**Product**

A standard-size analogue position servo for radio-controlled helicopters and aerobatic aircraft. It is sold boxed, with horns and mounting hardware.

**Who needs it**

Pilots who want a precise, smooth servo that drops into existing airframes and works with the horns and receivers they own.

**Performance at 4.8 V**

- Stall torque 0.64 N m, or 51 N on a pushrod at 12.5 mm
- 60° in 0.23 s, unloaded
- 0.21 N m in the intermittent duty of a control surface, in air up to 40 °C
- No more than 1 A when stalled
- At least 90° of travel for pulses of 1 to 2 ms, with hard limits beyond it
- Comes to rest within 1° of the command

**Fit**

- Tray opening 40 × 20 mm, tray up to 3 mm thick, fitted with its lead attached
- Tray screws on 48 × 10 mm
- At most 28 mm below the tray's top face and 22 mm above it
- Output: 23-tooth servo spline, 5.8 mm across, with a 2.6 mm centre screw
- Receiver pins 0.64 mm square at 2.54 mm pitch, supply in the middle
- Servo with lead: 50 g at most

**Environment**

- Engine vibration, dust and fuel residue
- Not used in rain

**Business**

- 50,000 a year
- Works cost under €15, boxed

**Our shop and suppliers**

We make radio-control equipment. We have a toolroom, presses, electronics assembly, injection moulding, CNC mills and small automatic lathes with gear cutting. Regular suppliers cover die casting, rubber, sintered parts, springs, plating, motors, bearings, fasteners and printed packaging.

# The design

**Torque and speed bound the ratio**

I start with the motor, because torque, speed and current all pull on it. A bought coreless motor, 15 mm across and 16 mm long, runs at 11,700 rpm on 4.8 V and gives 3.9 mN m per amp. Its coil has 4.4 Ω, and the lead, the bridge and a current-sensing resistor add 0.5 Ω, so it draws 4.8 / 4.9 = 0.98 A stalled. Four greased stages at 93% pass on 75%, so 0.64 N m needs 0.64 / (0.0039 × 0.98 × 0.75), a ratio of at least 223. The speed target is 43.5 rpm at the output, which allows at most 269. I settle on 241:1, which gives 0.69 N m at stall and 60° in 0.21 s at full speed. A winding with more turns, for 10,500 rpm, would take 0.23 s and leave nothing for run-up and drag.

An iron-cored motor would be cheaper. But rotor inertia reaches the output multiplied by the ratio squared, some 58,000 times, and a thin cup coil without iron starts and stops more readily. I spend money here and save it elsewhere.

Holding 0.21 N m takes full current for 0.21 / 0.69 = 0.30 of the time. The coil's 4.4 Ω then makes 0.98² × 4.4 × 0.30 = 1.3 W. At an estimated 60 K/W that is 78 K, or 118 °C in 40 °C air, against the coil's 125 °C.

A jammed linkage would keep the coil at 0.98² × 4.4 = 4.2 W and cook it, within seconds if it is already warm. So the board averages the motor's current with a time constant of 3 s, and blocks the bridge while the mean is above 0.3 A, which is what 0.21 N m takes. From rest that allows 3 × ln(0.98 / 0.68) = 1.1 s of full stall. The coil warms more slowly than the average rises: its own time constant to the can is an estimated 0.3 J/K × 15 K/W = 4.5 s. So even a coil that is already warm stays near 118 °C.

**Four wheels in a 17 mm room**

Three stages would need about 6.2:1 each. At the output I want module 0.6 teeth, and a 62-tooth wheel would be 37 mm across in a 19 mm case. Four stages fit: 8:52, 11:51, 10:32 and 10:25. The modules grow from 0.3 to 0.6 as the torque rises.

The wheels are 14.9 to 16.4 mm across, so every axis must lie on the case's centreline. The first and third gears share a 1.5 mm pin. The second needs its own pin 9.4 mm away, which puts it 0.4 mm from the motor's axis, exactly where the motor pinion stands. Moving the motor aside would cost length that the opening doesn't give. Instead a hood covers the pinion, the 1.2 mm pin stands on the hood, and the second gear is a bell that turns over it.

At stall the last mesh carries 0.69 N m / 7.7 mm = 90 N across a 5 mm face. With form and notch factors I estimate 97 MPa at the tooth root. Damp nylon with 30% glass stands about 105 MPa, only 1.08 times that. With 50% glass I reckon on about 130 MPa, to be confirmed with the supplier.

Brass would be stronger. But the four larger gears hold about 2.4 cm³, which is 20 g in brass and 3.8 g in nylon, and brass would take the servo to about 60 g. Aluminium would pass on mass, at 47 g of 50 g, but it means cutting seven sets of teeth per servo, and the €15 doesn't allow that. So the four larger gears are moulded in PA6-GF50, and the three that turn on pins have their bores reamed. Only the motor pinion is cut, from brass, because it must grip a 1 mm shaft with 0.43 mm of metal under its teeth.

Moulded centres scatter, so each mesh gets 0.06 mm of backlash and the two fine meshes get deep teeth. The seats' zones let a centre distance fall 0.06 mm short, which takes 2 × 0.06 × tan 28° = 0.064 mm from the last mesh and binds it. So the zones must shrink or the backlash grow. The case has less glass than the gears and swells a little more, so damp opens the meshes and doesn't bind them.

**The output shaft**

The pushrod pulls hardest in the innermost horn hole: 0.69 N m / 8 mm = 86 N. It acts 6.6 mm above the middle of the upper bearing. With the lower bearing under the wheel, the stack would grow by that bearing's width. I put it inside the wheel, on a hollow spigot of the gear deck, which leaves 9.3 mm between bearing centres.

The upper bearing (6 × 10 × 3 mm) sees up to about 160 N, when the pull and the gear force point the same way, and the lower one (5 × 9 × 3 mm) up to about 150 N, when they oppose each other. Static ratings for these sizes are roughly 220 and 170 N, to be confirmed with the supplier. Plain bushes would be cheaper, but they would add play at the one axis the pilot feels.

The hollow spigot lets the potentiometer's shaft reach straight up into the output gear. A potentiometer geared from the train would leave tooth play outside the feedback. Here it reads the output itself.

A lug under the output wheel meets two ribs on the deck after 180°. Pulses of 1 to 2 ms use the middle 100°, so the lug is a safeguard and not a working stop.

**A case in three layers**

The gears go in from above and the electronics from below, so the middle case carries a deck with work on both faces. A top and a bottom case close it. Two shells with a loose gear plate would be no fewer pieces, and the plate would need a seat of its own in the shells.

An aluminium middle section would cool the motor better, but it needs machining. The coil estimate passes without it, but only by 7 K. So all three parts are moulded in PA6-GF30, and the middle one must turn to aluminium if the coil tests too hot. Walls are about 1.1 mm, with 0.5° of draft on the tall ones and 1° or more on most short features.

The tabs and the upper bearing's seat belong to one piece, the top case, so the larger pushrod reaction goes straight to the tray. Four 2 × 28 mm tapping screws run from the bottom through the lower two layers and reach 6.8 mm into the top.

The lower seam measures 39.3 × 19.3 mm, which leaves about 0.3 mm a side in the opening. The lead's rubber strain relief stands out 5 mm, so the servo has to tilt in, lead first. For that the strain relief's outer flange rises no higher than its neck, and the bottom cover's ends lean in by 1 mm over their lowest 3 mm.

Thin nitrile rings lie in both seams and under the screw heads. Nitrile stands oil and petrol but swells in glow fuel's nitromethane, so the buyer must name the fuels before it is settled. The rings need not keep out rain.

**Board and wires**

One 0.8 mm board lies on ledges in the bottom cover, with 1.7 mm under it for its parts. Ribs from the middle case clamp its corners. The motor's tags solder straight into it, and a 0.4 mm polyester disc keeps the steel can off the copper. Three thin wires loop to the potentiometer, with enough slack to draw the board out once the motor's tags are unsoldered. The three-core lead leaves through the strain relief to a keyed plug. No wire is fixed to a moving part.

**Mounting and horns**

Rubber grommets fill the 4.8 mm tab holes, and brass eyelets stop the tray screws from crushing them. A four-arm horn is fitted, and a disc horn for odd linkage angles is packed loose. Both are moulded in unfilled nylon, which users can drill and trim.

**Assembly and service**

1. Press the pins into the deck and lay the upper seal.
2. Press the pinion onto the motor. Glue the motor into its cradle, where a peg takes its torque: 3.8 mN m / 4.5 mm = 0.8 N.
3. Fit the first gear, then the second.
4. Lower the third gear and the output together, in mesh, with both bearings already on the output. Push on the top case.
5. Turn the servo over. Push in the potentiometer and screw it down.
6. Fit the strain relief, insulator and board, and trim neutral.
7. Close the bottom, drive the screws, then fit the label and horn.

The horn and the four case screws open it again.

**Check against the brief**

- Stall torque 0.64 N m and 51 N at 12.5 mm: 0.69 N m and 55 N by calculation; to be tested.
- Speed: 0.206 s at full speed. The rotor, at an estimated 0.42 g cm², adds 0.42 g cm² × 4.9 Ω / (3.9 mN m/A)² = 0.014 s of run-up, which makes 0.22 s. That leaves only 0.01 s for drag in the gears, so a narrow miss is still possible; to be tested. If it misses, the ratio must drop towards 223:1, and the limiter must be set higher, because 0.21 N m then takes more than 0.3 A.
- 0.21 N m duty at 40 °C: 118 °C estimated at the coil, close to its 125 °C; to be tested. It takes 0.298 A and the limiter trips at 0.3 A, so that tolerance must be worked out.
- Stall current: 0.98 A by calculation, close to the 1 A limit; the coil must be held to at least 4.8 / 1 − 0.5 = 4.3 Ω; to be tested.
- Travel: the stops leave 180° and the pulses are set to use 100°; the circuit is to be tested.
- Rest within 1°: to be tested.
- Opening and screw pattern: met, 39.3 × 19.3 mm in 40 × 20 mm, and 48 × 10 mm as asked. Tilting it into a 3 mm tray is to be tested.
- Height: met, about 25 of 28 mm below the tray's top face and 20 of 22 mm above it, over the horn screw and on clamped grommets.
- Spline, centre screw and receiver plug: met, with 23 teeth 5.8 mm across, 2.6 mm, and 0.64 mm pins at 2.54 mm, supply in the middle.
- Mass: met, 44 g of 50 g.
- Vibration, dust and fuel residue: to be tested.
- €15 at 50,000 a year: not costed; quotes must come first, and the box isn't in the model yet. Moulded gears and case, catalogue bearings and pins, and one set of case screws serve it.

There are weak spots. A hard knock on the horn can strip a nylon tooth, and even at stall the teeth have only 130 / 97 = 1.34 in hand; a helicopter that loses one in flight can hit someone. Before release the gears must be tested hot and damp, at stall and under knocks, with the horn screw driven home. The 130 MPa leaves out heat and fatigue, so the supplier's figures for both must be set against the load. If those or the tests fall short, the last two gears must be aluminium. Gears of either material swell less than the case, so the play in the meshes has to be checked both damp and dry. With the motor held, tooth play alone lets the horn rock by 0.7° (0.45 + 0.19 + 0.06 from the last three meshes), and the loop must take that up. There is no fuse: the limiter guards the motor against a jammed linkage, but not against a bridge transistor that fails, with fuel residue close by. A fuse must be added to the board. The limiter's setting rests on estimates of the coil's heat, so before release it must be tested on a stalled motor that is already warm. It also means that a load well above 0.21 N m pushes the horn back after a second or two, and sooner if the servo has been working hard. Without pulses nothing holds the output. The buyer has yet to say whether either is allowed; if not, the motor needs more cooling or the board a hold on lost pulses.

design.py (build123d, millimetres) builds the pieces and their assembly, and ends with product, the parts list, where each made piece names the folder of its shop programs. Its other words: bodies: what moves as one, the first standing still; joins: how the copies of a body hold; joints: a tree, each at 0 in the pose drawn; stops: copies that meet at the end of a range; couples: gears, screws, belts and cables; cables: drawn only; order: each copy with the way it comes from, and how far; show: about six seconds of the product at work; beside: lies by the product; in_place: wound, tied or threaded where it sits; yearly: how many are made in a year; spec: the ratings, loads, sizes and flows of such a product; drives: what moves each axis; tools: tool points with their payload; tolerances: datums, sizes and fits that matter, by piece. Part 1 of 2:

FILE: design.py
"""JR analog coreless servo, with the accessories that are sold with it."""
import math
from collections import namedtuple

from build123d import *


# ---------------------------------------------------------------- case
CASE_L, CASE_W, CASE_R = 39, 19, 1.5  # at the upper seam; drops into the standard 40 x 20 servo opening
WALL = 1.1
DRAFT = 0.5  # on the tall walls
SHORT_DRAFT = 1  # on short walls, ribs and bosses
LOW_SEAM = 3.6
DECK = 23  # the gear deck and the upper seam
DECK_T, WELL, DECK_RECESS = 1, 2, 0.8  # the floor of the well in which the first two wheels run; the rest of the deck is recessed less
COVER_LEAN, COVER_LEAN_H = 1, 3  # the bottom cover's ends lean in, so that the servo tilts into a 40 long opening in a 3 thick tray
SHOULDER = 33.5
TOP = 36  # the gear cover and the label's face
TOWER_TOP, TOWER_D = 38.2, 13
GUSSET_T, GUSSET_H, GUSSET_R, GUSSET_ANGLE = 1.2, 3.4, 9.8, 45  # two gussets brace the tower, under the horn
COVER_R, COVER_DRAFT = 8.6, 8  # round cover over the third gear
PLATFORM_W, PLATFORM_END, PLATFORM_FOOT = 16, -13.8, -17.8  # the label stands on it, and its end slopes down to the shoulder
LABEL_W, LABEL_L, LABEL_R, LABEL_Y = 14.2, 9.2, 1, -8.5
LABEL_T = 0.1
TAB_Z, TAB_T = 27, 2.5
TAB_SPAN, TAB_W, TAB_R = 54.5, 18.6, 1.2
MOUNT_X, MOUNT_Y = 10, 48  # standard servo mounting pattern
MOUNT_D, MOUNT_SLOT = 4.8, 3.7
RIB_W, RIB_TOE = 1.7, 0.5
SCREW_X, SCREW_Y = 14.4, 34.4  # case screw pattern
SCREW_D, SCREW_L, SCREW_PILOT, SCREW_CLEAR = 2, 28, 1.6, 2.2
SCREW_SEAT, SCREW_NOTCH_R, COLUMN_R = 1.8, 2.2, 2.1
LIP_T, LIP_H, LIP_PLAY, LIP_GAP = 0.8, 0.8, 0.08, 2.3  # the lips end LIP_GAP from the screws
DECK_LIPS = ((-7, -4), (8.6, SCREW_Y / 2 - LIP_GAP))  # the side lips stand clear of the wheels and the stops
SEAL_W, SEAL_L, SEAL_R = 17.6, 37.6, 1  # the middle of both seams' grooves
SEAL_CORD, SEAL_GROOVE_W, SEAL_GROOVE_H = 0.5, 0.6, 0.4  # dust seals in both seams and under the screw heads
LEAD_IN, SEAM_BREAK = 0.3, 0.15  # chamfers
ROOT_R = 0.35  # in inside corners

# ---------------------------------------------------------------- fits, on the diameter; ground core pins hold the moulded seats to 0.01
FIT_PLAY = 0.04  # pilots
PIN_PRESS = 0.01  # of the gear pins at both ends; they go deeper into the deck, and stay there
GEAR_PLAY = 0.02  # of a gear's reamed bore on its pin
SEAT_ZONE, BORE_ZONE = 0.12, 0.04  # position of the gears' seats in the case, and of a reamed bore in its teeth
RING_PRESS, RING_PLAY = 0.03, 0.01  # the bearing rings that turn are pressed; those that stand slide in their seats
KNURL_D, KNURL_CRESTS, KNURL_W = 1.03, 6, 0.06  # a straight knurl on the motor's shaft bites into the reamed pinion: 195 MPa round its bore
SPLINE_GRIP = 0.04  # a horn pushes on tight
CRUSH, CRUSH_R = 0.04, 0.3  # ribs on the flats of the potentiometer's socket

# ---------------------------------------------------------------- gear train
# 241 : 1. The case has less glass than the gears and swells a little more, which opens the meshes. The potentiometer reads the output itself, so the train's play lies inside the loop.
Mesh = namedtuple("Mesh", "module pinion wheel distance pressure_angle shift addenda dedendum")  # shift and dedendum: the pinion's; the wheel's shift follows from the distance
MESH_1 = Mesh(0.3, 8, 52, 9, 20, 0.5, (0.85, 1), 1.4)  # motor to first gear; the fine teeth are deep, for the scatter of their centres
MESH_2 = Mesh(0.3, 11, 51, 9.4, 20, 0.55, (0.85, 1), 1.35)  # first to second gear
MESH_3 = Mesh(0.45, 10, 32, MESH_2.distance, 25, 0.25, (0.9, 0.9), 1.2)  # second to third gear
MESH_4 = Mesh(0.6, 10, 25, 10.8, 25, 0.4, (0.9, 1), 1.2)  # third to output gear
BACKLASH = 0.06  # in each mesh, half from either gear: room for the moulded centres and the run-out
WHEEL_DEDENDUM, TOOTH_ROOT_R = 1.2, 0.38  # in modules
MIDDLE_PIN_D, MIDDLE_PIN_L, END_PIN_D, END_PIN_L, PIN_TOP = 1.5, 18, 1.2, 10, 35.2
END_FLOAT, TIP_ROOM = 0.15, 0.15
FIRST_Z, FIRST_FACE, FIRST_H = 21.2, 1, 3.7
SECOND_Z, SECOND_FACE, SECOND_H = 22.5, 2.1, 11.2
BELL_D, BELL_BORE, BELL_DEPTH, BELL_ROOF = 9.8, 7.4, 5.5, 1.9
THIRD_FACE, THIRD_H, THIRD_RECESS_D, THIRD_RECESS = 3.5, 8.8, 4.2, 1.3
WHEEL_Z, WHEEL_FACE = 24.9, 5  # output wheel
PINION_Z, PINION_FACE, PINION_LEAD_IN = 21, 1.7, 0.1
HOOD_D, HOOD_TOP, HOOD_ROOM_TOP, PIN_BOSS_D = 6.4, 24.2, 23.2, 3.6
Bearing = namedtuple("Bearing", "bore outside width inner relief")  # inner: across the inner ring; relief: inside the outer ring
UPPER_BEARING, UPPER_BEARING_Z = Bearing(6, 10, 3, 7.2, 8.8), 34.1  # MR106
LOWER_BEARING, LOWER_BEARING_Z = Bearing(5, 9, 3, 6.2, 7.8), 24.8  # MR95
BEARING_RELIEF, SHAFT_COLLAR_D, OUTPUT_BOSS_D = 0.3, 6.4, 7.6
LUG_R, LUG_T, LUG_H, LUG_ANGLE, POST_ANGLE, POST_R = 5.3, 1.35, 2, 40, 20, 8.6  # travel stop
TRAVEL = 180  # between the stops

# ---------------------------------------------------------------- output and horns
OUTPUT_Y = 10
POSE = 29
SPLINE_TEETH, SPLINE_D, SPLINE_ROOT_D = 23, 5.8, 5.2  # JR 23-tooth servo spline
SPLINE_Z, SPLINE_L = 38.5, 3.4
GATES, GATE_NOTCH_W, GATE_SINK = 3, 1.2, 0.5  # notches in the spline's end keep the gates' stubs under the horn's seat
HORN_HUB_D, HORN_HUB_H, HORN_T = 8.6, 2.7, 2
HORN_RING_D, HORN_RING_BORE, HORN_RING_H = 7.6, 6, 1
HORN_CENTRE_R, HORN_TIP_R, HORN_HOLE_D = 5.2, 2.4, 1.4
LONG_HOLES, LONG_ROOT, LONG_KNEE = (10, 12.5), 4.8, 5.6  # hole radii; offset and length of the wide edge
SHORT_HOLES, SHORT_ROOT, SHORT_KNEE = (8, 10.5), 3.9, 6.5
HORN_SCREW_D, HORN_SCREW_L, HORN_SCREW_PILOT, HORN_SCREW_CLEAR = 2.6, 8, 2.05, 2.9
HORN_SCREW_HEAD_D, HORN_SCREW_HEAD_H = 5.6, 1.7
HORN_SCREW_POINT = 1
DISC_D, DISC_ROWS, DISC_SINGLE_ROW, DISC_STEP = 26, (8, 11), 9, 20

# ---------------------------------------------------------------- motor, potentiometer, board, lead
MOTOR_D, MOTOR_L, MOTOR_SHAFT_D = 15, 16, 1
MOTOR_NOSE_D, MOTOR_NOSE_H, MOTOR_HUB_D, MOTOR_TAG_X = 4, 0.8, 3, 5
MOTOR_KEY_X, MOTOR_KEY_D, MOTOR_KEY_H = 4.5, 1.5, 0.7  # one hole in the motor's face takes a peg of the deck, which sets its tags and their polarity
MOTOR_PLAY, CRADLE_DEPTH, CRADLE_T = 0.1, 8, 1
INSULATOR_T, INSULATOR_HOLE = 0.4, 3.2  # between the motor's can and the board
INSULATOR_NOTCH, INSULATOR_NOTCH_X, INSULATOR_NOTCH_R = 3, 4.7, 1
POT_D, POT_H, POT_SHAFT_D, POT_FLATS = 12, 6.5, 3, 2
POT_EAR_R, POT_EAR_T, POT_SCREW_L, POT_POCKET_H, POT_POCKET_T = 8, 1.5, 6, 2.5, 0.9
POT_FLOAT = 0.15  # a side: the potentiometer centres itself on the output before its screw is tightened
POT_TAG_R, POT_TAG_L, POT_SOCKET_H, POT_LEAD_IN = 4, 2, 4, 0.4
BOARD_Z, BOARD_T, BOARD_W, BOARD_L = 2.8, 0.8, 15, 33.6
BOARD_NOTCH_R, BOARD_LEDGE_R, HOLDER_W, HOLDER_L = 2.3, 3.2, 1.2, 2
LEAD_PAD_Y, POT_PAD_Y, PAD_PITCH = 14.6, 12.4, 2
CORE_D, CORE_PITCH = 1.2, 1.25  # the lead's three cores
POT_WIRE_D, POT_LOOP_Y = 0.6, 4.6  # the wires lie in a loop, so that the board can be drawn out
NECK_W, NECK_H, RELIEF_FLANGE, RELIEF_FLANGE_T, RELIEF_TAIL = 5.8, 2.8, 0.8, 1, 4  # strain relief
NECK_SQUEEZE, LEAD_GRIP = 0.4, 0.1  # its notch is smaller than its neck, and its slot than the lead
PLUG_L, PLUG_W, PLUG_T, PLUG_GRIP_L, PLUG_GRIP = 14, 7.8, 2.7, 4.5, 0.25
PLUG_PITCH, CONTACT_W, CONTACT_L = 2.54, 1.6, 11  # mates with the 0.64 square pins of a receiver
PLUG_AT, PLUG_TURN = (6.4, 55.6), 12
TIE_AT, TIE_W, TIE_T = (0.9, 66.5), 2, 0.5
TIE_TWIST, TIE_ENDS = ((5, 2.4), (5.3, 5), (6.4, 7), (6.6, 10)), ((8, 26), (8.8, 16.5))

# ---------------------------------------------------------------- mounting hardware
GROMMET_W, GROMMET_L = 9, 8
GROMMET_FLANGE = 1.75
EYELET_D, EYELET_FLANGE_D = 3.2, 5.6
EYELET_T, EYELET_BEND = 0.4, 0.6
MOUNT_SCREW_D, MOUNT_SCREW_L = 2.2, 13
MOUNT_WASHER_D, MOUNT_WASHER_T = 6, 0.6  # the washer head is wider than a tab's hole, and seats on the eyelet


# ---------------------------------------------------------------- sizes that follow
def involute(angle):
    return math.tan(angle) - angle


def wheel_shift(mesh):
    alpha, teeth = math.radians(mesh.pressure_angle), mesh.pinion + mesh.wheel
    working = math.acos(mesh.module * teeth / 2 * math.cos(alpha) / mesh.distance)
    return (involute(working) - involute(alpha)) * teeth / 2 / math.tan(alpha) - mesh.shift


def wheel_tip_r(mesh):
    return mesh.module * (mesh.wheel / 2 + mesh.addenda[1] + wheel_shift(mesh))


def ratio(mesh):
    return -mesh.wheel / mesh.pinion


def lean(height, angle):
    return height * math.tan(math.radians(angle))


def polar(radius, angle):
    return radius * math.cos(math.radians(angle)), radius * math.sin(math.radians(angle))


MIDDLE_Y = OUTPUT_Y - MESH_4.distance
END_Y = MIDDLE_Y - MESH_2.distance
MOTOR_Y = MIDDLE_Y - MESH_1.distance
FLARE = lean(DECK - LOW_SEAM, DRAFT)  # the case is this much a side wider at the lower seam
LOW_W, LOW_L, LOW_R = CASE_W + 2 * FLARE, CASE_L + 2 * FLARE, CASE_R + FLARE
WELL_FLOOR = DECK - WELL
UNDER_DECK = WELL_FLOOR - DECK_T
BOARD_TOP = BOARD_Z + BOARD_T
MOTOR_Z = BOARD_TOP + INSULATOR_T
RIM = WALL + LIP_PLAY + LIP_T  # a wall with the lip's ledge
MIDDLE_PIN_Z, END_PIN_Z = PIN_TOP - MIDDLE_PIN_L, PIN_TOP - END_PIN_L
HOOD_ROOM_D = MOTOR_NOSE_D + FIT_PLAY
POT_Z = UNDER_DECK - POT_H
THIRD_Z = FIRST_Z + FIRST_H
HORN_TOP = SPLINE_Z + HORN_HUB_H + HORN_T
LEAD_Z = LOW_SEAM + NECK_H / 2
SOCKET_Z = LOWER_BEARING_Z + LOWER_BEARING.width + BEARING_RELIEF
LEAD_SLOT_W, LEAD_SLOT_H = 2 * CORE_PITCH + CORE_D - LEAD_GRIP, CORE_D - LEAD_GRIP
GROMMET_H = TAB_T + 2 * GROMMET_FLANGE
UP = (Align.CENTER, Align.CENTER, Align.MIN)
DOWN = (Align.CENTER, Align.CENTER, Align.MAX)


# ---------------------------------------------------------------- shared sketches and features
def level(z):
    return Plane.XY.offset(z)


def drafted(sketch, height, angle, end_r=0):
    """Each face of a level sketch extruded up (or down, if height is negative), its sides leaning in by angle and its far end rounded."""
    prisms = []
    for face in sketch.faces():
        with BuildPart() as prism:
            extrude(face, amount=height, dir=(0, 0, 1))
            sides = [f for f in prism.faces() if abs(f.normal_at().Z) < 0.5]
            draft(sides, Plane(face.center(), z_dir=(0, 0, height)), angle)
            if end_r:
                fillet(prism.edges().group_by(Axis.Z)[-1 if height > 0 else 0], end_r)
        prisms.append(prism.part)
    return prisms


def gear_sketch(mesh, teeth, shift, addendum, dedendum, first, z):
    """Involute spur teeth with full root fillets at height z, with one tooth centred on the angle first."""
    module, alpha = mesh.module, math.radians(mesh.pressure_angle)
    pitch_r, fillet_r = module * teeth / 2, module * TOOTH_ROOT_R
    base_r = pitch_r * math.cos(alpha)
    tip_r, root_r = pitch_r + module * (addendum + shift), pitch_r - module * (dedendum - shift)

    def half(r):
        on_pitch = (math.pi / 2 + 2 * shift * math.tan(alpha) - BACKLASH / 2 / module) / teeth
        return math.degrees(on_pitch + involute(alpha) - involute(math.acos(min(1, base_r / r))))

    centre_r = root_r + fillet_r
    radial = centre_r < math.hypot(base_r, fillet_r)  # the fillet ends under the base circle, where the flank is radial
    if radial:
        foot_r, root_angle = math.sqrt(centre_r**2 - fillet_r**2), half(base_r) + math.degrees(math.asin(fillet_r / centre_r))
    else:
        foot_r, root_angle = math.hypot(base_r, math.sqrt(centre_r**2 - base_r**2) - fillet_r), half(centre_r) + math.degrees(fillet_r / base_r)
    start_r = max(foot_r, base_r)
    flank = [start_r + (tip_r - start_r) * f for f in (0, 0.1, 0.3, 0.6, 1)]
    with BuildLine() as tooth:
        for side in (-1, 1):
            Spline(*(polar(r, side * half(r)) for r in flank))
            if radial:
                Line(polar(foot_r, side * half(base_r)), polar(base_r, side * half(base_r)))
            RadiusArc(polar(foot_r, side * half(foot_r)), polar(root_r, side * root_angle), side * fillet_r)
        ThreePointArc(*(polar(tip_r, side * half(tip_r)) for side in (-1, 0, 1)))
        ThreePointArc(*(polar(root_r, a) for a in (root_angle, 180 / teeth, 360 / teeth - root_angle)))
    with BuildSketch(level(z)) as gear:
        make_face([edge.rotate(Axis.Z, first + k * 360 / teeth) for k in range(teeth) for edge in tooth.edges()])
    return gear.sketch


def pinion_sketch(mesh, toward, z):
    """A tooth points toward the wheel that it drives."""
    return gear_sketch(mesh, mesh.pinion, mesh.shift, mesh.addenda[0], mesh.dedendum, toward, z)


def wheel_sketch(mesh, toward, z):
    """A gap points toward the pinion that drives it."""
    return gear_sketch(mesh, mesh.wheel, wheel_shift(mesh), mesh.addenda[1], WHEEL_DEDENDUM, toward + 180 / mesh.wheel, z)


def spline_sketch(grip, z):
    """JR 23-tooth serration, closed by grip on the diameter."""
    step = 360 / SPLINE_TEETH
    tooth = ((SPLINE_ROOT_D, -0.38), (SPLINE_D, -0.13), (SPLINE_D, 0.13), (SPLINE_ROOT_D, 0.38))
    with BuildSketch(level(z)) as spline:
        Polygon(*(polar((d - grip) / 2, 90 + (k + f) * step) for k in range(SPLINE_TEETH) for d, f in tooth), align=None)
    return spline.sketch


def sector_sketch(inner, outer, start, end, z, y=0):
    """Part of a ring about (0, y), between two angles."""
    angles = (start, (start + end) / 2, end)
    with BuildSketch(Plane((0, y, z))) as sector:
        with BuildLine():
            for r in (inner, outer):
                ThreePointArc(*(polar(r, a) for a in angles))
            for a in (start, end):
                Line(polar(inner, a), polar(outer, a))
        make_face()
    return sector.sketch


def corner_sketch(radius, z):
    """Four blocks that run from the case screws out into the corners."""
    reach = 4
    with BuildSketch(level(z)) as corners:
        with GridLocations(SCREW_X + 2 * reach, SCREW_Y + 2 * reach, 2, 2):
            RectangleRounded(2 * (reach + radius), 2 * (reach + radius), radius)
    return corners.sketch


def room_sketch(width, length, column_r, z, corner_r=0):
    """The inside of a case part, between its four screw columns."""
    with BuildSketch(level(z)) as room:
        Rectangle(width, length)
        add(corner_sketch(column_r, 0), mode=Mode.SUBTRACT)
        if corner_r:
            fillet([v for v in room.vertices() if abs(v.X) > width / 2 - 0.01 or abs(v.Y) > length / 2 - 0.01], corner_r)
    return room.sketch


def groove_sketch(z):
    """A seal's groove, between the lips and the outside."""
    with BuildSketch(level(z)) as groove:
        for grow, mode in ((SEAL_GROOVE_W, Mode.ADD), (-SEAL_GROOVE_W, Mode.SUBTRACT)):
            RectangleRounded(SEAL_W + grow, SEAL_L + grow, SEAL_R + grow / 2, mode=mode)
    return groove.sketch


def cover_sketch(inset, z, end):
    """The round gear cover and the label's platform, as far as y = end."""
    with BuildSketch(level(z)) as cover:
        with Locations((0, MIDDLE_Y)):
            Circle(COVER_R - inset)
            Rectangle(PLATFORM_W - 2 * inset, MIDDLE_Y - end, align=(Align.CENTER, Align.MAX))
        fillet([v for v in cover.vertices() if PLATFORM_END / 2 < v.Y < MIDDLE_Y - 1], 3 + inset)
        fillet(cover.vertices().group_by(Axis.Y)[0], 0.6)
    return cover.sketch


def platform_slope(depth):
    """The sloping end of the label's platform, or a plane that deep under it."""
    return Plane((0, PLATFORM_END, TOP), z_dir=(0, SHOULDER - TOP, PLATFORM_END - PLATFORM_FOOT)).offset(-depth)


def rims(part, z, radius):
    """The circular edges of that radius at height z."""
    return [e for e in part.edges().filter_by(GeomType.CIRCLE) if abs(e.arc_center.Z - z) < 0.01 and abs(e.radius - radius) < 0.04]


def cross_recess(top, span, depth):
    """The room of a cross recess in a head whose top lies at that height."""
    with BuildPart() as recess:
        with BuildSketch(Plane.XZ):
            Polygon((0, top - depth), (span / 6, top - depth), (span / 2, top), (0, top), align=None)
        revolve(axis=Axis.Z)
        with BuildSketch(level(top)):
            Rectangle(span, span / 4.5)
            Rectangle(span / 4.5, span)
            RegularPolygon(span / 2.6, 4)
        extrude(amount=-depth, mode=Mode.INTERSECT)
    return recess.part


# ---------------------------------------------------------------- case parts, all about the centre of the base
def make_top_case():
    swell = lean(TAB_Z - DECK, DRAFT)  # widest at the parting line, under the tabs
    ceiling, roof, seat_top = SHOULDER - WALL, TOP - WALL, UPPER_BEARING_Z + UPPER_BEARING.width + END_FLOAT
    with BuildPart() as case:
        with BuildSketch(level(TAB_Z), mode=Mode.PRIVATE) as parting:
            RectangleRounded(CASE_W + 2 * swell, CASE_L + 2 * swell, CASE_R + swell)
        add(drafted(parting.sketch, DECK - TAB_Z, DRAFT))
        add(drafted(parting.sketch, SHOULDER - TAB_Z, DRAFT))
        fillet(case.edges().group_by(Axis.Z)[-1], 0.35)
        chamfer(case.edges().group_by(Axis.Z)[0], SEAM_BREAK)

        # gear cover, label platform and bearing tower
        with BuildPart(mode=Mode.PRIVATE) as cover:
            add(drafted(cover_sketch(-lean(TOP - ceiling, COVER_DRAFT), ceiling, PLATFORM_FOOT - 1), TOP - ceiling, COVER_DRAFT))
            split(bisect_by=platform_slope(0), keep=Keep.BOTTOM)
            slope = cover.faces().filter_by(platform_slope(0))[0]
            fillet(set(cover.faces().sort_by(Axis.Z)[-1].edges() + slope.edges()), 0.4)
        add(cover.part)
        with BuildSketch(level(SHOULDER)):
            with Locations((0, OUTPUT_Y)):
                Circle(TOWER_D / 2)
        extrude(amount=TOWER_TOP - SHOULDER, taper=2 * SHORT_DRAFT)
        fillet(case.edges().group_by(Axis.Z)[-1], 0.6)
        with BuildPart(mode=Mode.PRIVATE) as gusset:
            with BuildSketch(level(SHOULDER)):
                Rectangle(GUSSET_T, GUSSET_R, align=(Align.CENTER, Align.MIN))
            extrude(amount=GUSSET_H, taper=2 * SHORT_DRAFT)
            split(bisect_by=Plane((0, GUSSET_R, SHOULDER + RIB_TOE), z_dir=(0, GUSSET_H - RIB_TOE, GUSSET_R - TOWER_D / 2 + 0.5)), keep=Keep.BOTTOM)
        with Locations(*(Location((0, OUTPUT_Y, 0), (0, 0, side * GUSSET_ANGLE)) for side in (-1, 1))):
            add(gusset.part)
        with BuildSketch(level(TOP)):
            with Locations((0, LABEL_Y)):
                RectangleRounded(LABEL_W + 0.2, LABEL_L + 0.2, LABEL_R + 0.1)
        extrude(amount=-LABEL_T, mode=Mode.SUBTRACT)

        # slotted mounting tabs
        with BuildSketch(level(TAB_Z), mode=Mode.PRIVATE) as tabs:
            RectangleRounded(TAB_W, TAB_SPAN, TAB_R)
            with GridLocations(MOUNT_X, MOUNT_Y, 2, 2):
                Circle(MOUNT_D / 2, mode=Mode.SUBTRACT)
            with GridLocations(MOUNT_X, TAB_SPAN, 2, 2):
                Rectangle(MOUNT_SLOT, TAB_SPAN - MOUNT_Y, mode=Mode.SUBTRACT)
            fillet([v for v in tabs.vertices() if abs(abs(abs(v.X) - MOUNT_X / 2) - MOUNT_SLOT / 2) < 0.01], 0.4)
        add(drafted(tabs.sketch, TAB_T, SHORT_DRAFT))

        # a sloping rib on each tab
        tab_top, heel, toe = TAB_Z + TAB_T, CASE_L / 2 - 0.5, TAB_SPAN / 2 - 0.15
        with BuildPart(mode=Mode.PRIVATE) as rib:
            with BuildSketch(level(tab_top)):
                with Locations((0, (heel + toe) / 2)):
                    Rectangle(RIB_W, toe - heel)
            extrude(amount=SHOULDER - tab_top, taper=2 * SHORT_DRAFT)
            slope = Vector(0, SHOULDER - 0.1 - tab_top - RIB_TOE, toe - heel)
            split(bisect_by=Plane((0, toe, tab_top + RIB_TOE), z_dir=slope), keep=Keep.BOTTOM)
            fillet(rib.edges().sort_by(SortBy.LENGTH)[-2:], 0.4)
        with PolarLocations(0, 2):
            add(rib.part)

        # gear room, with the screw columns relieved for the output wheel and the second wheel
        add(drafted(room_sketch(CASE_W - 2 * WALL, CASE_L - 2 * WALL, COLUMN_R - 0.1, DECK, 0.6), ceiling - DECK, DRAFT, ROOT_R), mode=Mode.SUBTRACT)
        with BuildSketch(level(DECK)):
            for y, mesh in ((OUTPUT_Y, MESH_4), (END_Y, MESH_2)):
                with Locations((0, y)):
                    Circle(wheel_tip_r(mesh) + TIP_ROOM + lean(ceiling - DECK, DRAFT) / 2)
        extrude(amount=ceiling - DECK, taper=DRAFT, mode=Mode.SUBTRACT)
        with BuildPart(mode=Mode.PRIVATE) as cover_room:
            add(drafted(cover_sketch(WALL - 0.2, ceiling, COLUMN_R + 0.1 - SCREW_Y / 2), roof - ceiling, 3 * SHORT_DRAFT, ROOT_R))
            with BuildSketch(level(ceiling), mode=Mode.PRIVATE) as between_columns:
                with Locations((0, END_Y)):
                    RectangleRounded(SCREW_X - 2 * LIP_GAP, END_Y - PLATFORM_FOOT - WALL, 0.6, align=(Align.CENTER, Align.MAX))
            add(drafted(between_columns.sketch, roof - ceiling, 3 * SHORT_DRAFT))
            split(bisect_by=platform_slope(WALL), keep=Keep.BOTTOM)
        add(cover_room.part, mode=Mode.SUBTRACT)
        with GridLocations(SCREW_X, SCREW_Y, 2, 2):
            with Locations((0, 0, DECK)):
                Cone(SCREW_PILOT / 2, SCREW_PILOT / 2 - lean(ceiling - DECK, DRAFT), ceiling - DECK, align=UP, mode=Mode.SUBTRACT)
                Cone(SCREW_PILOT / 2 + LEAD_IN, SCREW_PILOT / 2 - LEAD_IN, 2 * LEAD_IN, align=UP, mode=Mode.SUBTRACT)

        # seat of the upper bearing
        with Locations((0, OUTPUT_Y, UPPER_BEARING_Z)):
            Cone(TOWER_D / 2 - 0.3, TOWER_D / 2 - 0.25, roof - UPPER_BEARING_Z + 0.2, align=UP)
        seat_r, relief_r, hole_r = (UPPER_BEARING.outside + RING_PLAY) / 2, UPPER_BEARING.relief / 2, UPPER_BEARING.bore / 2 + 0.25
        with BuildSketch(Plane((0, OUTPUT_Y, 0), x_dir=(1, 0, 0), z_dir=(0, -1, 0))):
            Polygon((0, ceiling), (seat_r + LEAD_IN + 0.05, ceiling), (seat_r + LEAD_IN, UPPER_BEARING_Z), (seat_r, UPPER_BEARING_Z + LEAD_IN), (seat_r, seat_top),
                    (relief_r, seat_top), (relief_r - 0.1, seat_top + END_FLOAT), (hole_r, seat_top + END_FLOAT), (hole_r, TOWER_TOP), (0, TOWER_TOP), align=None)
        revolve(axis=Axis((0, OUTPUT_Y, 0), (0, 0, 1)), mode=Mode.SUBTRACT)

        # bosses that take the upper ends of the gear pins
        for y, d, gear_top in ((MIDDLE_Y, MIDDLE_PIN_D, THIRD_Z + THIRD_H - THIRD_RECESS), (END_Y, END_PIN_D, SECOND_Z + SECOND_H)):
            face = gear_top + END_FLOAT
            with Locations((0, y, face)):
                Cone(PIN_BOSS_D / 2 - 0.1, PIN_BOSS_D / 2, roof - face, align=UP)
                Cylinder((d - PIN_PRESS) / 2, PIN_TOP + 0.1 - face, align=UP, mode=Mode.SUBTRACT)
                Cone(d / 2 + LEAD_IN, d / 2 - 0.1, LEAD_IN + 0.1, align=UP, mode=Mode.SUBTRACT)
    return case.part


def wheel_room(y, mesh):
    """What a wheel needs in the deck, and on its way down."""
    with BuildPart() as room:
        radius, height = wheel_tip_r(mesh) + TIP_ROOM, SOCKET_Z - WELL_FLOOR
        with Locations((0, y, WELL_FLOOR)):
            Cone(radius, radius + lean(height, DRAFT), height, align=UP)
    return room.part


def relief_notch():
    """The opening that squeezes the strain relief's neck."""
    with BuildPart() as notch:
        with BuildSketch(level(LOW_SEAM)):
            with Locations((0, LOW_L / 2)):
                Rectangle(NECK_W - NECK_SQUEEZE, 4 * WALL)
        extrude(amount=NECK_H - NECK_SQUEEZE, taper=SHORT_DRAFT)
    return notch.part


def make_middle_case():
    cradle_z, motor_r, recess_z = UNDER_DECK - CRADLE_DEPTH, MOTOR_D / 2 + MOTOR_PLAY, DECK - DECK_RECESS
    lip_x, lip_y = CASE_W / 2 - RIM + LIP_T / 2, CASE_L / 2 - RIM + LIP_T / 2
    with BuildPart() as case:
        with BuildSketch(level(LOW_SEAM)):
            RectangleRounded(LOW_W, LOW_L, LOW_R)
        extrude(amount=DECK - LOW_SEAM, taper=DRAFT)
        add(drafted(room_sketch(LOW_W - 2 * WALL, LOW_L - 2 * WALL, COLUMN_R, LOW_SEAM, 0.6), UNDER_DECK - LOW_SEAM, DRAFT, ROOT_R), mode=Mode.SUBTRACT)
        add(relief_notch(), mode=Mode.SUBTRACT)

        # on the deck: the well, the hood over the motor pinion, the end pin's boss, the bearing's boss and the travel stops
        add(drafted(room_sketch(CASE_W - 2 * RIM, CASE_L - 2 * RIM, COLUMN_R, DECK), -DECK_RECESS, 3 * SHORT_DRAFT), mode=Mode.SUBTRACT)
        add(wheel_room(END_Y, MESH_2), mode=Mode.SUBTRACT)
        for y, d, top in ((END_Y, HOOD_D, HOOD_TOP), (END_Y, PIN_BOSS_D, SECOND_Z + BELL_DEPTH),
                          (OUTPUT_Y, OUTPUT_BOSS_D, WHEEL_Z - 1), (OUTPUT_Y, LOWER_BEARING.inner, LOWER_BEARING_Z)):
            with Locations((0, y, WELL_FLOOR)):
                Cone(d / 2 + lean(top - WELL_FLOOR, SHORT_DRAFT), d / 2, top - WELL_FLOOR, align=UP)
        stop = (TRAVEL + LUG_ANGLE) / 2
        for start in (90 + stop, 90 - stop - POST_ANGLE):  # each stop is a rib from the boss to the wall
            add(drafted(sector_sketch(LOWER_BEARING.bore / 2, POST_R, start, start + POST_ANGLE, recess_z, OUTPUT_Y), WHEEL_Z - 0.4 - recess_z, DRAFT))
        add(wheel_room(MIDDLE_Y, MESH_1), mode=Mode.SUBTRACT)
        with Locations((0, MIDDLE_Y, WELL_FLOOR)):
            Cylinder(PIN_BOSS_D / 2, FIRST_Z - WELL_FLOOR, align=UP)  # thrust pad
        with Locations((0, OUTPUT_Y, LOWER_BEARING_Z)):
            Cylinder((LOWER_BEARING.bore - RING_PLAY) / 2, LOWER_BEARING.width, align=UP)
        chamfer(rims(case.part, LOWER_BEARING_Z + LOWER_BEARING.width, LOWER_BEARING.bore / 2), LEAD_IN)

        # locating lips and the seal's groove
        with BuildSketch(level(DECK), mode=Mode.PRIVATE) as lips:
            for start, end in DECK_LIPS:
                with Locations((-lip_x, start), (lip_x, start)):
                    Rectangle(LIP_T, end - start, align=(Align.CENTER, Align.MIN))
            with Locations((0, lip_y)):
                Rectangle(SCREW_X - 2 * LIP_GAP, LIP_T)
        add(drafted(lips.sketch, LIP_H, 3 * SHORT_DRAFT, LEAD_IN))
        extrude(groove_sketch(DECK), amount=-SEAL_GROOVE_H, mode=Mode.SUBTRACT)

        # under the deck: the motor's cradle, a cross wall and three ribs
        inner_w, inner_end = CASE_W - WALL, (CASE_L - WALL) / 2
        with BuildSketch(level(UNDER_DECK), mode=Mode.PRIVATE) as cross_wall:
            with Locations((0, MOTOR_Y + motor_r)):
                Rectangle(inner_w, CRADLE_T, align=(Align.CENTER, Align.MIN))
        add(drafted(cross_wall.sketch, POT_EAR_T - POT_H, DRAFT))
        with BuildSketch(level(UNDER_DECK), mode=Mode.PRIVATE) as cradle:
            with GridLocations(motor_r + inner_w / 2, 0, 2, 1):
                with Locations((0, MOTOR_Y)):
                    Rectangle(inner_w / 2 - motor_r, CRADLE_T)
            with Locations((0, -inner_end)):
                Rectangle(CRADLE_T, inner_end + MOTOR_Y - motor_r, align=(Align.CENTER, Align.MIN))
        add(drafted(cradle.sketch, cradle_z - UNDER_DECK, DRAFT))
        with Locations((0, MOTOR_Y, cradle_z)):
            Cone(motor_r + LEAD_IN, motor_r, 1, align=UP, mode=Mode.SUBTRACT)
        with Locations((MOTOR_KEY_X, MOTOR_Y, UNDER_DECK)):
            Cylinder((MOTOR_KEY_D - FIT_PLAY) / 2, MOTOR_KEY_H, align=DOWN)  # the peg that clocks the motor
        chamfer(rims(case.part, UNDER_DECK - MOTOR_KEY_H, MOTOR_KEY_D / 2), LEAD_IN)

        # the potentiometer's pocket and screw boss, and the middle pin's boss on the cross wall
        pocket_r = POT_D / 2 + POT_FLOAT
        with Locations((0, OUTPUT_Y, UNDER_DECK - POT_POCKET_H)):
            Cone(pocket_r + POT_POCKET_T, pocket_r + POT_POCKET_T + lean(POT_POCKET_H, SHORT_DRAFT), POT_POCKET_H, align=UP)
            Cone(pocket_r + 0.05 + LEAD_IN, pocket_r - 0.05, LEAD_IN + 0.1, align=UP, mode=Mode.SUBTRACT)
        for y, height in ((MOTOR_Y + motor_r + PIN_BOSS_D / 2 + 0.15, UNDER_DECK - MIDDLE_PIN_Z + DECK_T), (OUTPUT_Y - POT_EAR_R, POT_H - POT_EAR_T)):
            with Locations((0, y, UNDER_DECK)):
                Cone(PIN_BOSS_D / 2, PIN_BOSS_D / 2 + lean(height, SHORT_DRAFT), height, align=DOWN)
        with Locations((0, OUTPUT_Y, UNDER_DECK)):
            Cone(pocket_r + lean(POT_H, SHORT_DRAFT), pocket_r, POT_H, align=DOWN, mode=Mode.SUBTRACT)
        pilot_l = POT_SCREW_L - POT_EAR_T + 0.6
        with Locations((0, OUTPUT_Y - POT_EAR_R, POT_Z + POT_EAR_T)):
            Cone(SCREW_PILOT / 2, SCREW_PILOT / 2 - lean(pilot_l, DRAFT), pilot_l, align=UP, mode=Mode.SUBTRACT)

        # four ribs clamp the board's corners on the bottom cover's ledges
        with BuildSketch(level(UNDER_DECK), mode=Mode.PRIVATE) as holders:
            with GridLocations(BOARD_W - HOLDER_W, SCREW_Y - 2 * HOLDER_L, 2, 2):
                Rectangle(HOLDER_W, HOLDER_L)
        add(drafted(holders.sketch, BOARD_TOP - UNDER_DECK, DRAFT))

        # holes: motor pilot, pinion room, potentiometer shaft, gear pins, case screws
        with BuildSketch(Plane((0, MOTOR_Y, 0), x_dir=(1, 0, 0), z_dir=(0, -1, 0))):
            pilot_r = HOOD_ROOM_D / 2
            Polygon((0, UNDER_DECK), (pilot_r + LEAD_IN, UNDER_DECK), (pilot_r, UNDER_DECK + LEAD_IN), (pilot_r, WELL_FLOOR),
                    (pilot_r - 0.1, HOOD_ROOM_TOP), (0, HOOD_ROOM_TOP), align=None)
        revolve(axis=Axis((0, MOTOR_Y, 0), (0, 0, 1)), mode=Mode.SUBTRACT)
        with Locations((0, OUTPUT_Y, UNDER_DECK)):
            Cone(POT_SHAFT_D / 2 + 2 * POT_FLOAT, POT_SHAFT_D / 2 + POT_FLOAT, SOCKET_Z - UNDER_DECK, align=UP, mode=Mode.SUBTRACT)
        for y, d, floor, mouth in ((MIDDLE_Y, MIDDLE_PIN_D, MIDDLE_PIN_Z, FIRST_Z), (END_Y, END_PIN_D, END_PIN_Z, SECOND_Z + BELL_DEPTH)):
            with Locations((0, y, mouth)):
                Cylinder((d - PIN_PRESS) / 2, mouth - floor, align=DOWN, mode=Mode.SUBTRACT)
                Cone(d / 2 - 0.1, d / 2 + 0.15, 0.25, align=DOWN, mode=Mode.SUBTRACT)
        with GridLocations(SCREW_X, SCREW_Y, 2, 2):
            with Locations((0, 0, LOW_SEAM)):
                Cone(SCREW_CLEAR / 2 + FLARE, SCREW_CLEAR / 2, DECK - LOW_SEAM, align=UP, mode=Mode.SUBTRACT)
    return case.part


def make_bottom_cover():
    lip_x, lip_y = LOW_W / 2 - RIM + LIP_T / 2, LOW_L / 2 - RIM + LIP_T / 2
    with BuildPart() as cover:
        with BuildSketch(level(LOW_SEAM), mode=Mode.PRIVATE) as seam:
            RectangleRounded(LOW_W, LOW_L, LOW_R)
        add(drafted(seam.sketch, -LOW_SEAM, SHORT_DRAFT))
        for end in (-1, 1):
            split(bisect_by=Plane((0, end * LOW_L / 2, COVER_LEAN_H), z_dir=(0, -end * COVER_LEAN_H, COVER_LEAN)), keep=Keep.TOP)
        fillet(cover.edges().group_by(Axis.Z)[0], 0.5)
        chamfer(cover.edges().group_by(Axis.Z)[-1], SEAM_BREAK)

        # a ledge in each corner carries the board, over the room for its parts
        extrude(room_sketch(LOW_W - 2 * RIM, LOW_L - 2 * RIM, COLUMN_R, LOW_SEAM), amount=BOARD_Z - LOW_SEAM, mode=Mode.SUBTRACT)
        add(drafted(room_sketch(LOW_W - 2 * RIM, LOW_L - 2 * RIM, BOARD_LEDGE_R, BOARD_Z, 0.45), WALL - BOARD_Z, SHORT_DRAFT, ROOT_R), mode=Mode.SUBTRACT)

        # locating lips, clear of the strain relief, and the seal's groove
        with BuildSketch(level(LOW_SEAM), mode=Mode.PRIVATE) as lips:
            with GridLocations(2 * lip_x, 0, 2, 1):
                Rectangle(LIP_T, SCREW_Y - 2 * LIP_GAP)
            with Locations((0, -lip_y)):
                Rectangle(SCREW_X - 2 * LIP_GAP, LIP_T)
        add(drafted(lips.sketch, LIP_H, 3 * SHORT_DRAFT, LEAD_IN))
        extrude(groove_sketch(LOW_SEAM), amount=-SEAL_GROOVE_H, mode=Mode.SUBTRACT)

        # corner notches for the screw heads, each with a seat for its seal
        add(drafted(corner_sketch(SCREW_NOTCH_R, 0), SCREW_SEAT, 2 * SHORT_DRAFT, 0.2), mode=Mode.SUBTRACT)
        with GridLocations(SCREW_X, SCREW_Y, 2, 2):
            Cylinder(SCREW_CLEAR / 2, LOW_SEAM, align=UP, mode=Mode.SUBTRACT)
            Cylinder(SCREW_D / 2 + SEAL_GROOVE_W, SCREW_SEAT + SEAL_GROOVE_H, align=UP, mode=Mode.SUBTRACT)
    return cover.part


def make_label():
    with BuildPart() as label:
        with BuildSketch():
            RectangleRounded(LABEL_W, LABEL_L, LABEL_R)
        extrude(amount=LABEL_T)
    return label.part


def make_seam_seal():
    """An O-ring as it lies in its groove: stretched by 6%, it clings to the groove's inner wall."""
    with BuildPart() as seal:
        with BuildSketch(mode=Mode.PRIVATE) as way:
            RectangleRounded(SEAL_W, SEAL_L, SEAL_R)
        path = way.sketch.wire()
        with BuildSketch(Plane(path @ 0, z_dir=path % 0)):
            Circle(SEAL_CORD / 2)
        sweep(path=path)
    return seal.part


def make_screw_seal():
    with BuildPart() as seal:
        Torus((SCREW_D + SEAL_CORD) / 2, SEAL_CORD / 2)
    return seal.part


# ---------------------------------------------------------------- gears, each standing on z = 0
def make_motor_pinion():
    with BuildPart() as pinion:
        extrude(pinion_sketch(MESH_1, 90, 0), amount=PINION_FACE, dir=(0, 0, 1))
        Cylinder(MOTOR_SHAFT_D / 2, PINION_FACE, align=UP, mode=Mode.SUBTRACT)
        chamfer(rims(pinion.part, 0, MOTOR_SHAFT_D / 2), PINION_LEAD_IN)
    return pinion.part


def make_first_gear():
    with BuildPart() as gear:
        extrude(wheel_sketch(MESH_1, -90, 0), amount=FIRST_FACE, dir=(0, 0, 1))
        extrude(pinion_sketch(MESH_2, -90, FIRST_FACE), amount=FIRST_H - FIRST_FACE, dir=(0, 0, 1))
        Cylinder((MIDDLE_PIN_D + GEAR_PLAY) / 2, FIRST_H, align=UP, mode=Mode.SUBTRACT)
        chamfer(rims(gear.part, 0, MIDDLE_PIN_D / 2), LEAD_IN)
    return gear.part


def make_second_gear():
    crown = BELL_DEPTH + BELL_ROOF
    with BuildPart() as gear:
        extrude(wheel_sketch(MESH_2, 90, 0), amount=SECOND_FACE, dir=(0, 0, 1))
        with BuildSketch(level(SECOND_FACE)):
            Circle(BELL_D / 2)
        extrude(amount=crown - SECOND_FACE, taper=2 * SHORT_DRAFT)
        fillet(gear.edges().group_by(Axis.Z)[-1], 0.8)
        fillet(rims(gear.part, SECOND_FACE, BELL_D / 2), ROOT_R)
        extrude(pinion_sketch(MESH_3, 90, crown), amount=SECOND_H - crown, dir=(0, 0, 1))
        with BuildSketch(mode=Mode.PRIVATE) as bell:
            Circle(BELL_BORE / 2)
        add(drafted(bell.sketch, BELL_DEPTH, 2 * SHORT_DRAFT, ROOT_R), mode=Mode.SUBTRACT)  # the bell covers the hood
        Cylinder((END_PIN_D + GEAR_PLAY) / 2, SECOND_H, align=UP, mode=Mode.SUBTRACT)
        chamfer(rims(gear.part, BELL_DEPTH, END_PIN_D / 2) + rims(gear.part, SECOND_H, END_PIN_D / 2), LEAD_IN)
    return gear.part


def make_third_gear():
    with BuildPart() as gear:
        extrude(pinion_sketch(MESH_4, 90, 0), amount=THIRD_H - THIRD_FACE, dir=(0, 0, 1))
        extrude(wheel_sketch(MESH_3, -90, THIRD_H - THIRD_FACE), amount=THIRD_FACE, dir=(0, 0, 1))
        with BuildSketch(level(THIRD_H), mode=Mode.PRIVATE) as recess:
            Circle(THIRD_RECESS_D / 2)
        add(drafted(recess.sketch, -THIRD_RECESS, 3 * SHORT_DRAFT, ROOT_R), mode=Mode.SUBTRACT)  # takes the top case's pin boss
        Cylinder((MIDDLE_PIN_D + GEAR_PLAY) / 2, THIRD_H, align=UP, mode=Mode.SUBTRACT)
        chamfer(rims(gear.part, 0, MIDDLE_PIN_D / 2), LEAD_IN)
    return gear.part


def make_output_gear():
    collar, journal, spline = (z - WHEEL_Z for z in (UPPER_BEARING_Z, UPPER_BEARING_Z + UPPER_BEARING.width, SPLINE_Z))
    seat, socket, top = LOWER_BEARING_Z + LOWER_BEARING.width - WHEEL_Z, SOCKET_Z - WHEEL_Z, spline + SPLINE_L
    journal_r, seat_r, relief_r = (UPPER_BEARING.bore + RING_PRESS) / 2, (LOWER_BEARING.outside - RING_PRESS) / 2, LOWER_BEARING.relief / 2
    socket_r = POT_SHAFT_D / 2 + POT_FLOAT
    with BuildPart() as gear:
        extrude(wheel_sketch(MESH_4, -90, 0), amount=WHEEL_FACE, dir=(0, 0, 1))
        with BuildSketch(Plane.XZ):
            Polygon((0, WHEEL_FACE), (SHAFT_COLLAR_D / 2 + 0.04, WHEEL_FACE), (SHAFT_COLLAR_D / 2, collar), (journal_r, collar),
                    (journal_r, journal), (SPLINE_D / 2 + 0.02, journal + 0.5), (SPLINE_D / 2 + 0.02, spline), (0, spline), align=None)
        revolve(axis=Axis.Z)
        fillet(rims(gear.part, WHEEL_FACE, SHAFT_COLLAR_D / 2 + 0.04), 0.25)
        extrude(spline_sketch(0, spline), amount=SPLINE_L - GATE_SINK, dir=(0, 0, 1))
        with Locations((0, 0, top)):
            Cone(SPLINE_ROOT_D / 2 - 0.05, SPLINE_ROOT_D / 2 - LEAD_IN, GATE_SINK, align=DOWN)
        with BuildSketch(level(top)):
            with PolarLocations(SPLINE_D / 3, GATES):
                Rectangle(SPLINE_D / 2, GATE_NOTCH_W)
        extrude(amount=-GATE_SINK, taper=3 * SHORT_DRAFT, mode=Mode.SUBTRACT)
        add(drafted(sector_sketch(LUG_R, LUG_R + LUG_T, 90 - LUG_ANGLE / 2, 90 + LUG_ANGLE / 2, 0), -LUG_H, DRAFT))

        # seat of the lower bearing, socket for the potentiometer with a funnel that turns its flats into line, pilot for the horn screw
        with BuildSketch(Plane.XZ):
            Polygon((0, 0), (seat_r + LEAD_IN, 0), (seat_r, LEAD_IN), (seat_r, seat), (relief_r, seat), (relief_r - 0.1, socket),
                    (socket_r + POT_LEAD_IN, socket), (POT_FLATS / 2 - 0.1, socket + socket_r + POT_LEAD_IN - POT_FLATS / 2 + 0.1), (0, socket + POT_SOCKET_H / 2), align=None)
        revolve(axis=Axis.Z, mode=Mode.SUBTRACT)
        with BuildSketch(level(socket)):
            Circle(socket_r)  # the shaft is free along its flats
            Rectangle(POT_FLATS + FIT_PLAY, 2 * POT_SHAFT_D, mode=Mode.INTERSECT)
            with GridLocations(POT_FLATS - CRUSH + 2 * CRUSH_R, POT_SHAFT_D / 2, 2, 2):
                Circle(CRUSH_R, mode=Mode.SUBTRACT)  # light ribs on the flats leave the feedback no play
        extrude(amount=POT_SOCKET_H, mode=Mode.SUBTRACT)
        with Locations((0, 0, top)):
            Cone(HORN_SCREW_PILOT / 2 - lean(HORN_SCREW_L, DRAFT), HORN_SCREW_PILOT / 2, HORN_SCREW_L - 0.5, align=DOWN, mode=Mode.SUBTRACT)
            Cone(HORN_SCREW_PILOT / 2 - LEAD_IN, HORN_SCREW_PILOT / 2 + LEAD_IN, 2 * LEAD_IN, align=DOWN, mode=Mode.SUBTRACT)
    return gear.part


# ---------------------------------------------------------------- horns, standing on their hubs
def arm_sketch(tip, root, knee):
    """A pair of arms along x: one edge runs parallel to the holes, the other tapers from a knee to the tip."""
    reach = math.hypot(tip - knee, root)
    touch = math.degrees(math.atan2(root, knee - tip) - math.acos(HORN_TIP_R / reach))
    x, y = polar(HORN_TIP_R, touch)
    with BuildSketch() as arms:
        with BuildLine() as half:
            Polyline((0, root), (knee, root), (tip + x, y))
            ThreePointArc((tip + x, y), (tip + HORN_TIP_R, 0), (tip, -HORN_TIP_R))
            Line((tip, -HORN_TIP_R), (0, -HORN_TIP_R))
            mirror(half.edges(), about=Plane.YZ)
        make_face()
    return arms.sketch


def make_splined_horn(plate, holes):
    """A plate with pushrod holes on the hub that fits the output spline."""
    top = HORN_HUB_H + HORN_T
    with BuildPart() as horn:
        add(drafted(plate, HORN_T, SHORT_DRAFT, 0.3))
        Cone(HORN_HUB_D / 2 - 0.3, HORN_HUB_D / 2, HORN_HUB_H, align=UP)
        with Locations((0, 0, top)):
            Cone(HORN_RING_D / 2 + 0.15, HORN_RING_D / 2, HORN_RING_H, align=UP)
            Cone(HORN_RING_BORE / 2 - 0.1, HORN_RING_BORE / 2, HORN_RING_H, align=UP, mode=Mode.SUBTRACT)
        fillet(horn.edges().group_by(Axis.Z)[-1] + rims(horn.part, top, HORN_RING_D / 2 + 0.15), 0.3)
        fillet(rims(horn.part, HORN_HUB_H, HORN_HUB_D / 2), ROOT_R)
        extrude(spline_sketch(SPLINE_GRIP, 0), amount=SPLINE_L, dir=(0, 0, 1), mode=Mode.SUBTRACT)
        Cone(SPLINE_D / 2 + 0.15, SPLINE_ROOT_D / 2 - 0.05, 0.5, align=UP, mode=Mode.SUBTRACT)
        Cylinder(HORN_SCREW_CLEAR / 2, top, align=UP, mode=Mode.SUBTRACT)
        with Locations(*holes):
            Cylinder(HORN_HOLE_D / 2, top, align=UP, mode=Mode.SUBTRACT)
    return horn.part


def make_horn():
    with BuildSketch(level(HORN_HUB_H)) as plate:
        Circle(HORN_CENTRE_R)
        add(arm_sketch(LONG_HOLES[-1], LONG_ROOT, LONG_KNEE))
        add(arm_sketch(SHORT_HOLES[-1], SHORT_ROOT, SHORT_KNEE), rotation=90)
        fillet([v for v in plate.vertices() if HORN_CENTRE_R - 0.8 < math.hypot(v.X, v.Y) < LONG_KNEE + 1], 0.8)
    holes = [polar(r, a) for radii, angles in ((LONG_HOLES, (0, 180)), (SHORT_HOLES, (90, 270))) for r in radii for a in angles]
    return make_splined_horn(plate.sketch, holes)


def make_disc_horn():
    with BuildSketch(level(HORN_HUB_H)) as plate:
        Circle(DISC_D / 2)
    groups = ((DISC_ROWS, 0), ((DISC_SINGLE_ROW,), 90), (DISC_ROWS, 180), ((DISC_SINGLE_ROW,), 270))
    return make_splined_horn(plate.sketch, [polar(r, a + k * DISC_STEP) for radii, a in groups for r in radii for k in (-1, 0, 1)])


# ---------------------------------------------------------------- board and strain relief
def make_board():
    with BuildPart() as board:
        with BuildSketch():
            add(room_sketch(BOARD_W, BOARD_L, BOARD_NOTCH_R, 0))
            with Locations((0, MOTOR_Y)):
                Circle(MOTOR_HUB_D / 2 + 0.2, mode=Mode.SUBTRACT)
            for places, d in BOARD_HOLES.values():
                with Locations(*places):
                    Circle(d / 2, mode=Mode.SUBTRACT)
        extrude(amount=BOARD_T)
    return board.part

BOARD_HOLES = {  # plated holes and their diameters
    "motor": ([(x, MOTOR_Y) for x in (-MOTOR_TAG_X, MOTOR_TAG_X)], 1.2),
    "lead": ([(k * PAD_PITCH, LEAD_PAD_Y) for k in (1, 0, -1)], 0.8),
    "pot": ([(k * PAD_PITCH, POT_PAD_Y) for k in (1, 0, -1)], 0.6),
}


def make_motor_insulator():
    """A disc under the motor's can, with a hole for its hub and a notch for each tag."""
    with BuildPart() as insulator:
        with BuildSketch():
            Circle(MOTOR_D / 2)
            Circle(INSULATOR_HOLE / 2, mode=Mode.SUBTRACT)
            with PolarLocations(INSULATOR_NOTCH_X, 2):
                RectangleRounded(MOTOR_D, INSULATOR_NOTCH, INSULATOR_NOTCH_R, align=(Align.MIN, Align.CENTER), mode=Mode.SUBTRACT)
        extrude(amount=INSULATOR_T)
    return insulator.part


def make_strain_relief():
    """Unsqueezed, along y, with its origin on the lead at the outer face of the case."""
    flange_w = NECK_W + 2 * RELIEF_FLANGE
    with BuildPart() as relief:
        with BuildSketch(Plane.XZ):
            RectangleRounded(NECK_W, NECK_H, 0.3)
        extrude(amount=WALL + 0.05)
        with BuildSketch(Plane.XZ.offset(WALL + 0.05)):
            with Locations((0, RELIEF_FLANGE / 2)):
                RectangleRounded(flange_w, NECK_H + RELIEF_FLANGE, 0.5)
        extrude(amount=RELIEF_FLANGE_T)
        with BuildSketch(Plane.XZ):  # no higher than the neck, so that the tray's edge passes over it
            with Locations((0, -RELIEF_FLANGE / 2)):
                RectangleRounded(flange_w, NECK_H + RELIEF_FLANGE, 0.5)
        extrude(amount=-RELIEF_FLANGE_T)
        for y, width, height in ((RELIEF_FLANGE_T, NECK_W + 0.6, NECK_H - 0.05), (RELIEF_FLANGE_T + RELIEF_TAIL, NECK_W - 0.6, NECK_H - 0.1)):
            with BuildSketch(Plane.XZ.offset(-y)):
                RectangleRounded(width, height, 1)
        loft()
        with BuildSketch(Plane.XZ):
            SlotOverall(LEAD_SLOT_W, LEAD_SLOT_H)
        extrude(amount=2 * RELIEF_TAIL, both=True, mode=Mode.SUBTRACT)
    return relief.part


# ---------------------------------------------------------------- mounting hardware
def make_grommet():
    with BuildPart() as grommet:
        for z in (0, GROMMET_H - GROMMET_FLANGE):
            with BuildSketch(level(z)):
                RectangleRounded(GROMMET_W, GROMMET_L, 0.8)
            extrude(amount=GROMMET_FLANGE)
        Cylinder(MOUNT_D / 2, GROMMET_H, align=UP)  # the waist fills a tab's hole
        Cylinder(EYELET_D / 2, GROMMET_H, align=UP, mode=Mode.SUBTRACT)
        chamfer(grommet.faces().sort_by(Axis.Z)[0].edges() + grommet.faces().sort_by(Axis.Z)[-1].edges(), LEAD_IN)
    return grommet.part


def make_eyelet():
    bore_r, r = EYELET_D / 2 - EYELET_T, EYELET_D / 2
    with BuildPart() as eyelet:
        with BuildSketch(Plane.XZ) as section:
            Polygon((bore_r, 0), (EYELET_FLANGE_D / 2, 0), (EYELET_FLANGE_D / 2, EYELET_T), (r, EYELET_T), (r, GROMMET_H), (bore_r, GROMMET_H), align=None)
            fillet(section.vertices().sort_by_distance((r, EYELET_T))[0], EYELET_BEND)
            fillet(section.vertices().sort_by_distance((bore_r, 0))[0], EYELET_BEND + EYELET_T)
        revolve(axis=Axis.Z)
    return eyelet.part


# ---------------------------------------------------------------- bought parts
def make_motor():
    """Can, tubular magnet and brush cap of the coreless motor; the cap stands on z = 0."""
    r, bore = MOTOR_D / 2, MOTOR_SHAFT_D / 2 + 0.02
    with BuildPart() as motor:
        Cylinder(r, MOTOR_L, align=UP)
        chamfer(motor.edges().group_by(Axis.Z)[-1], 0.4)
        Cylinder(MOTOR_NOSE_D / 2, MOTOR_L + MOTOR_NOSE_H, align=UP)
        Cylinder(MOTOR_HUB_D / 2, INSULATOR_T + BOARD_T, align=DOWN)
        with GridLocations(2 * MOTOR_TAG_X, 0, 2, 1):
            Box(0.3, 1, INSULATOR_T + BOARD_T + 0.8, align=DOWN)  # solder tags
        with Locations((MOTOR_KEY_X, 0, MOTOR_L)):
            Cylinder(MOTOR_KEY_D / 2, MOTOR_KEY_H + 0.2, align=DOWN, mode=Mode.SUBTRACT)
        with BuildSketch(Plane.XZ):  # brush room and the coil's air gap
            Polygon((0, 1.4), (r - 0.6, 1.4), (r - 0.6, MOTOR_L - 1), (r - 1.6, MOTOR_L - 1), (r - 1.6, 4.4), (0, 4.4), align=None)
        revolve(axis=Axis.Z, mode=Mode.SUBTRACT)
        Cylinder(bore, 4 * MOTOR_L, mode=Mode.SUBTRACT)
    return motor.part


def make_motor_rotor():
    """Shaft, commutator and self-supporting cup coil; the shaft runs through to the hub's face, where an anvil backs it."""
    r, shaft, tail, tip = MOTOR_D / 2, MOTOR_SHAFT_D / 2, BOARD_Z - MOTOR_Z, PINION_Z + PINION_FACE - MOTOR_Z
    with BuildPart() as rotor:
        with BuildSketch(Plane.XZ):
            Polygon((0, tail), (shaft, tail), (shaft, 1.5), (1.2, 1.5), (1.2, 3.4), (r - 0.85, 3.4), (r - 0.85, MOTOR_L - 1.5), (r - 1.35, MOTOR_L - 1.5),
                    (r - 1.35, 4.2), (shaft, 4.2), (shaft, tip - 0.1), (shaft - 0.1, tip), (0, tip), align=None)
        revolve(axis=Axis.Z)
        with BuildSketch(level(tip - PINION_FACE)):
            with PolarLocations(0, KNURL_CRESTS):
                Rectangle(KNURL_D, KNURL_W, align=(Align.MIN, Align.CENTER))
            Circle(KNURL_D / 2, mode=Mode.INTERSECT)
        extrude(amount=PINION_FACE - LEAD_IN)
    return rotor.part


def make_potentiometer():
    with BuildPart() as pot:
        Cylinder(POT_D / 2, POT_H, align=UP)
        chamfer(pot.edges().group_by(Axis.Z)[-1], LEAD_IN)
        with BuildSketch():  # the ear holds and clocks it
            with Locations((0, -POT_EAR_R + 1.5)):
                SlotCenterToCenter(3, 4.2, rotation=90)
            with Locations((0, -POT_EAR_R)):
                Circle(SCREW_D / 2 + POT_FLOAT, mode=Mode.SUBTRACT)
        extrude(amount=POT_EAR_T)
        with GridLocations(PAD_PITCH, 0, 3, 1):
            with Locations((0, POT_TAG_R)):
                Box(1, 0.3, POT_TAG_L, align=DOWN)  # solder tags
        with Locations((0, 0, POT_H)):
            Cylinder(POT_SHAFT_D / 2 + 0.02, POT_H - 1, align=DOWN, mode=Mode.SUBTRACT)
    return pot.part


def make_potentiometer_shaft():
    flats, top = SOCKET_Z - POT_Z - 0.3, SOCKET_Z - POT_Z + POT_SOCKET_H - 0.3
    with BuildPart() as shaft:
        with BuildSketch(level(1)):
            Circle(POT_SHAFT_D / 2)
        extrude(amount=top - 1)
        with GridLocations(POT_FLATS + POT_SHAFT_D, 0, 2, 1):
            with Locations((0, 0, flats)):
                Box(POT_SHAFT_D, POT_SHAFT_D, top, align=UP, mode=Mode.SUBTRACT)
        chamfer(shaft.faces().sort_by(Axis.Z)[-1].edges(), LEAD_IN)
    return shaft.part


def make_bearing_inner(bearing):
    with BuildPart() as ring:
        Cylinder(bearing.inner / 2, bearing.width, align=UP)
        Cylinder(bearing.bore / 2, bearing.width, align=UP, mode=Mode.SUBTRACT)
    return ring.part


def make_bearing_outer(bearing):
    """The outer ring, with the balls and seals as one."""
    with BuildPart() as ring:
        Cylinder(bearing.outside / 2, bearing.width, align=UP)
        chamfer(ring.edges().filter_by(GeomType.CIRCLE), 0.1)
        Cylinder(bearing.inner / 2 + 0.02, bearing.width, align=UP, mode=Mode.SUBTRACT)
        with Locations((0, 0, 0), (0, 0, bearing.width)):
            Cylinder(bearing.relief / 2, 0.4, mode=Mode.SUBTRACT)
    return ring.part


def make_pin(d, length):
    with BuildPart() as pin:
        Cylinder(d / 2, length, align=UP)
        chamfer(pin.edges().filter_by(GeomType.CIRCLE), d / 10)
    return pin.part
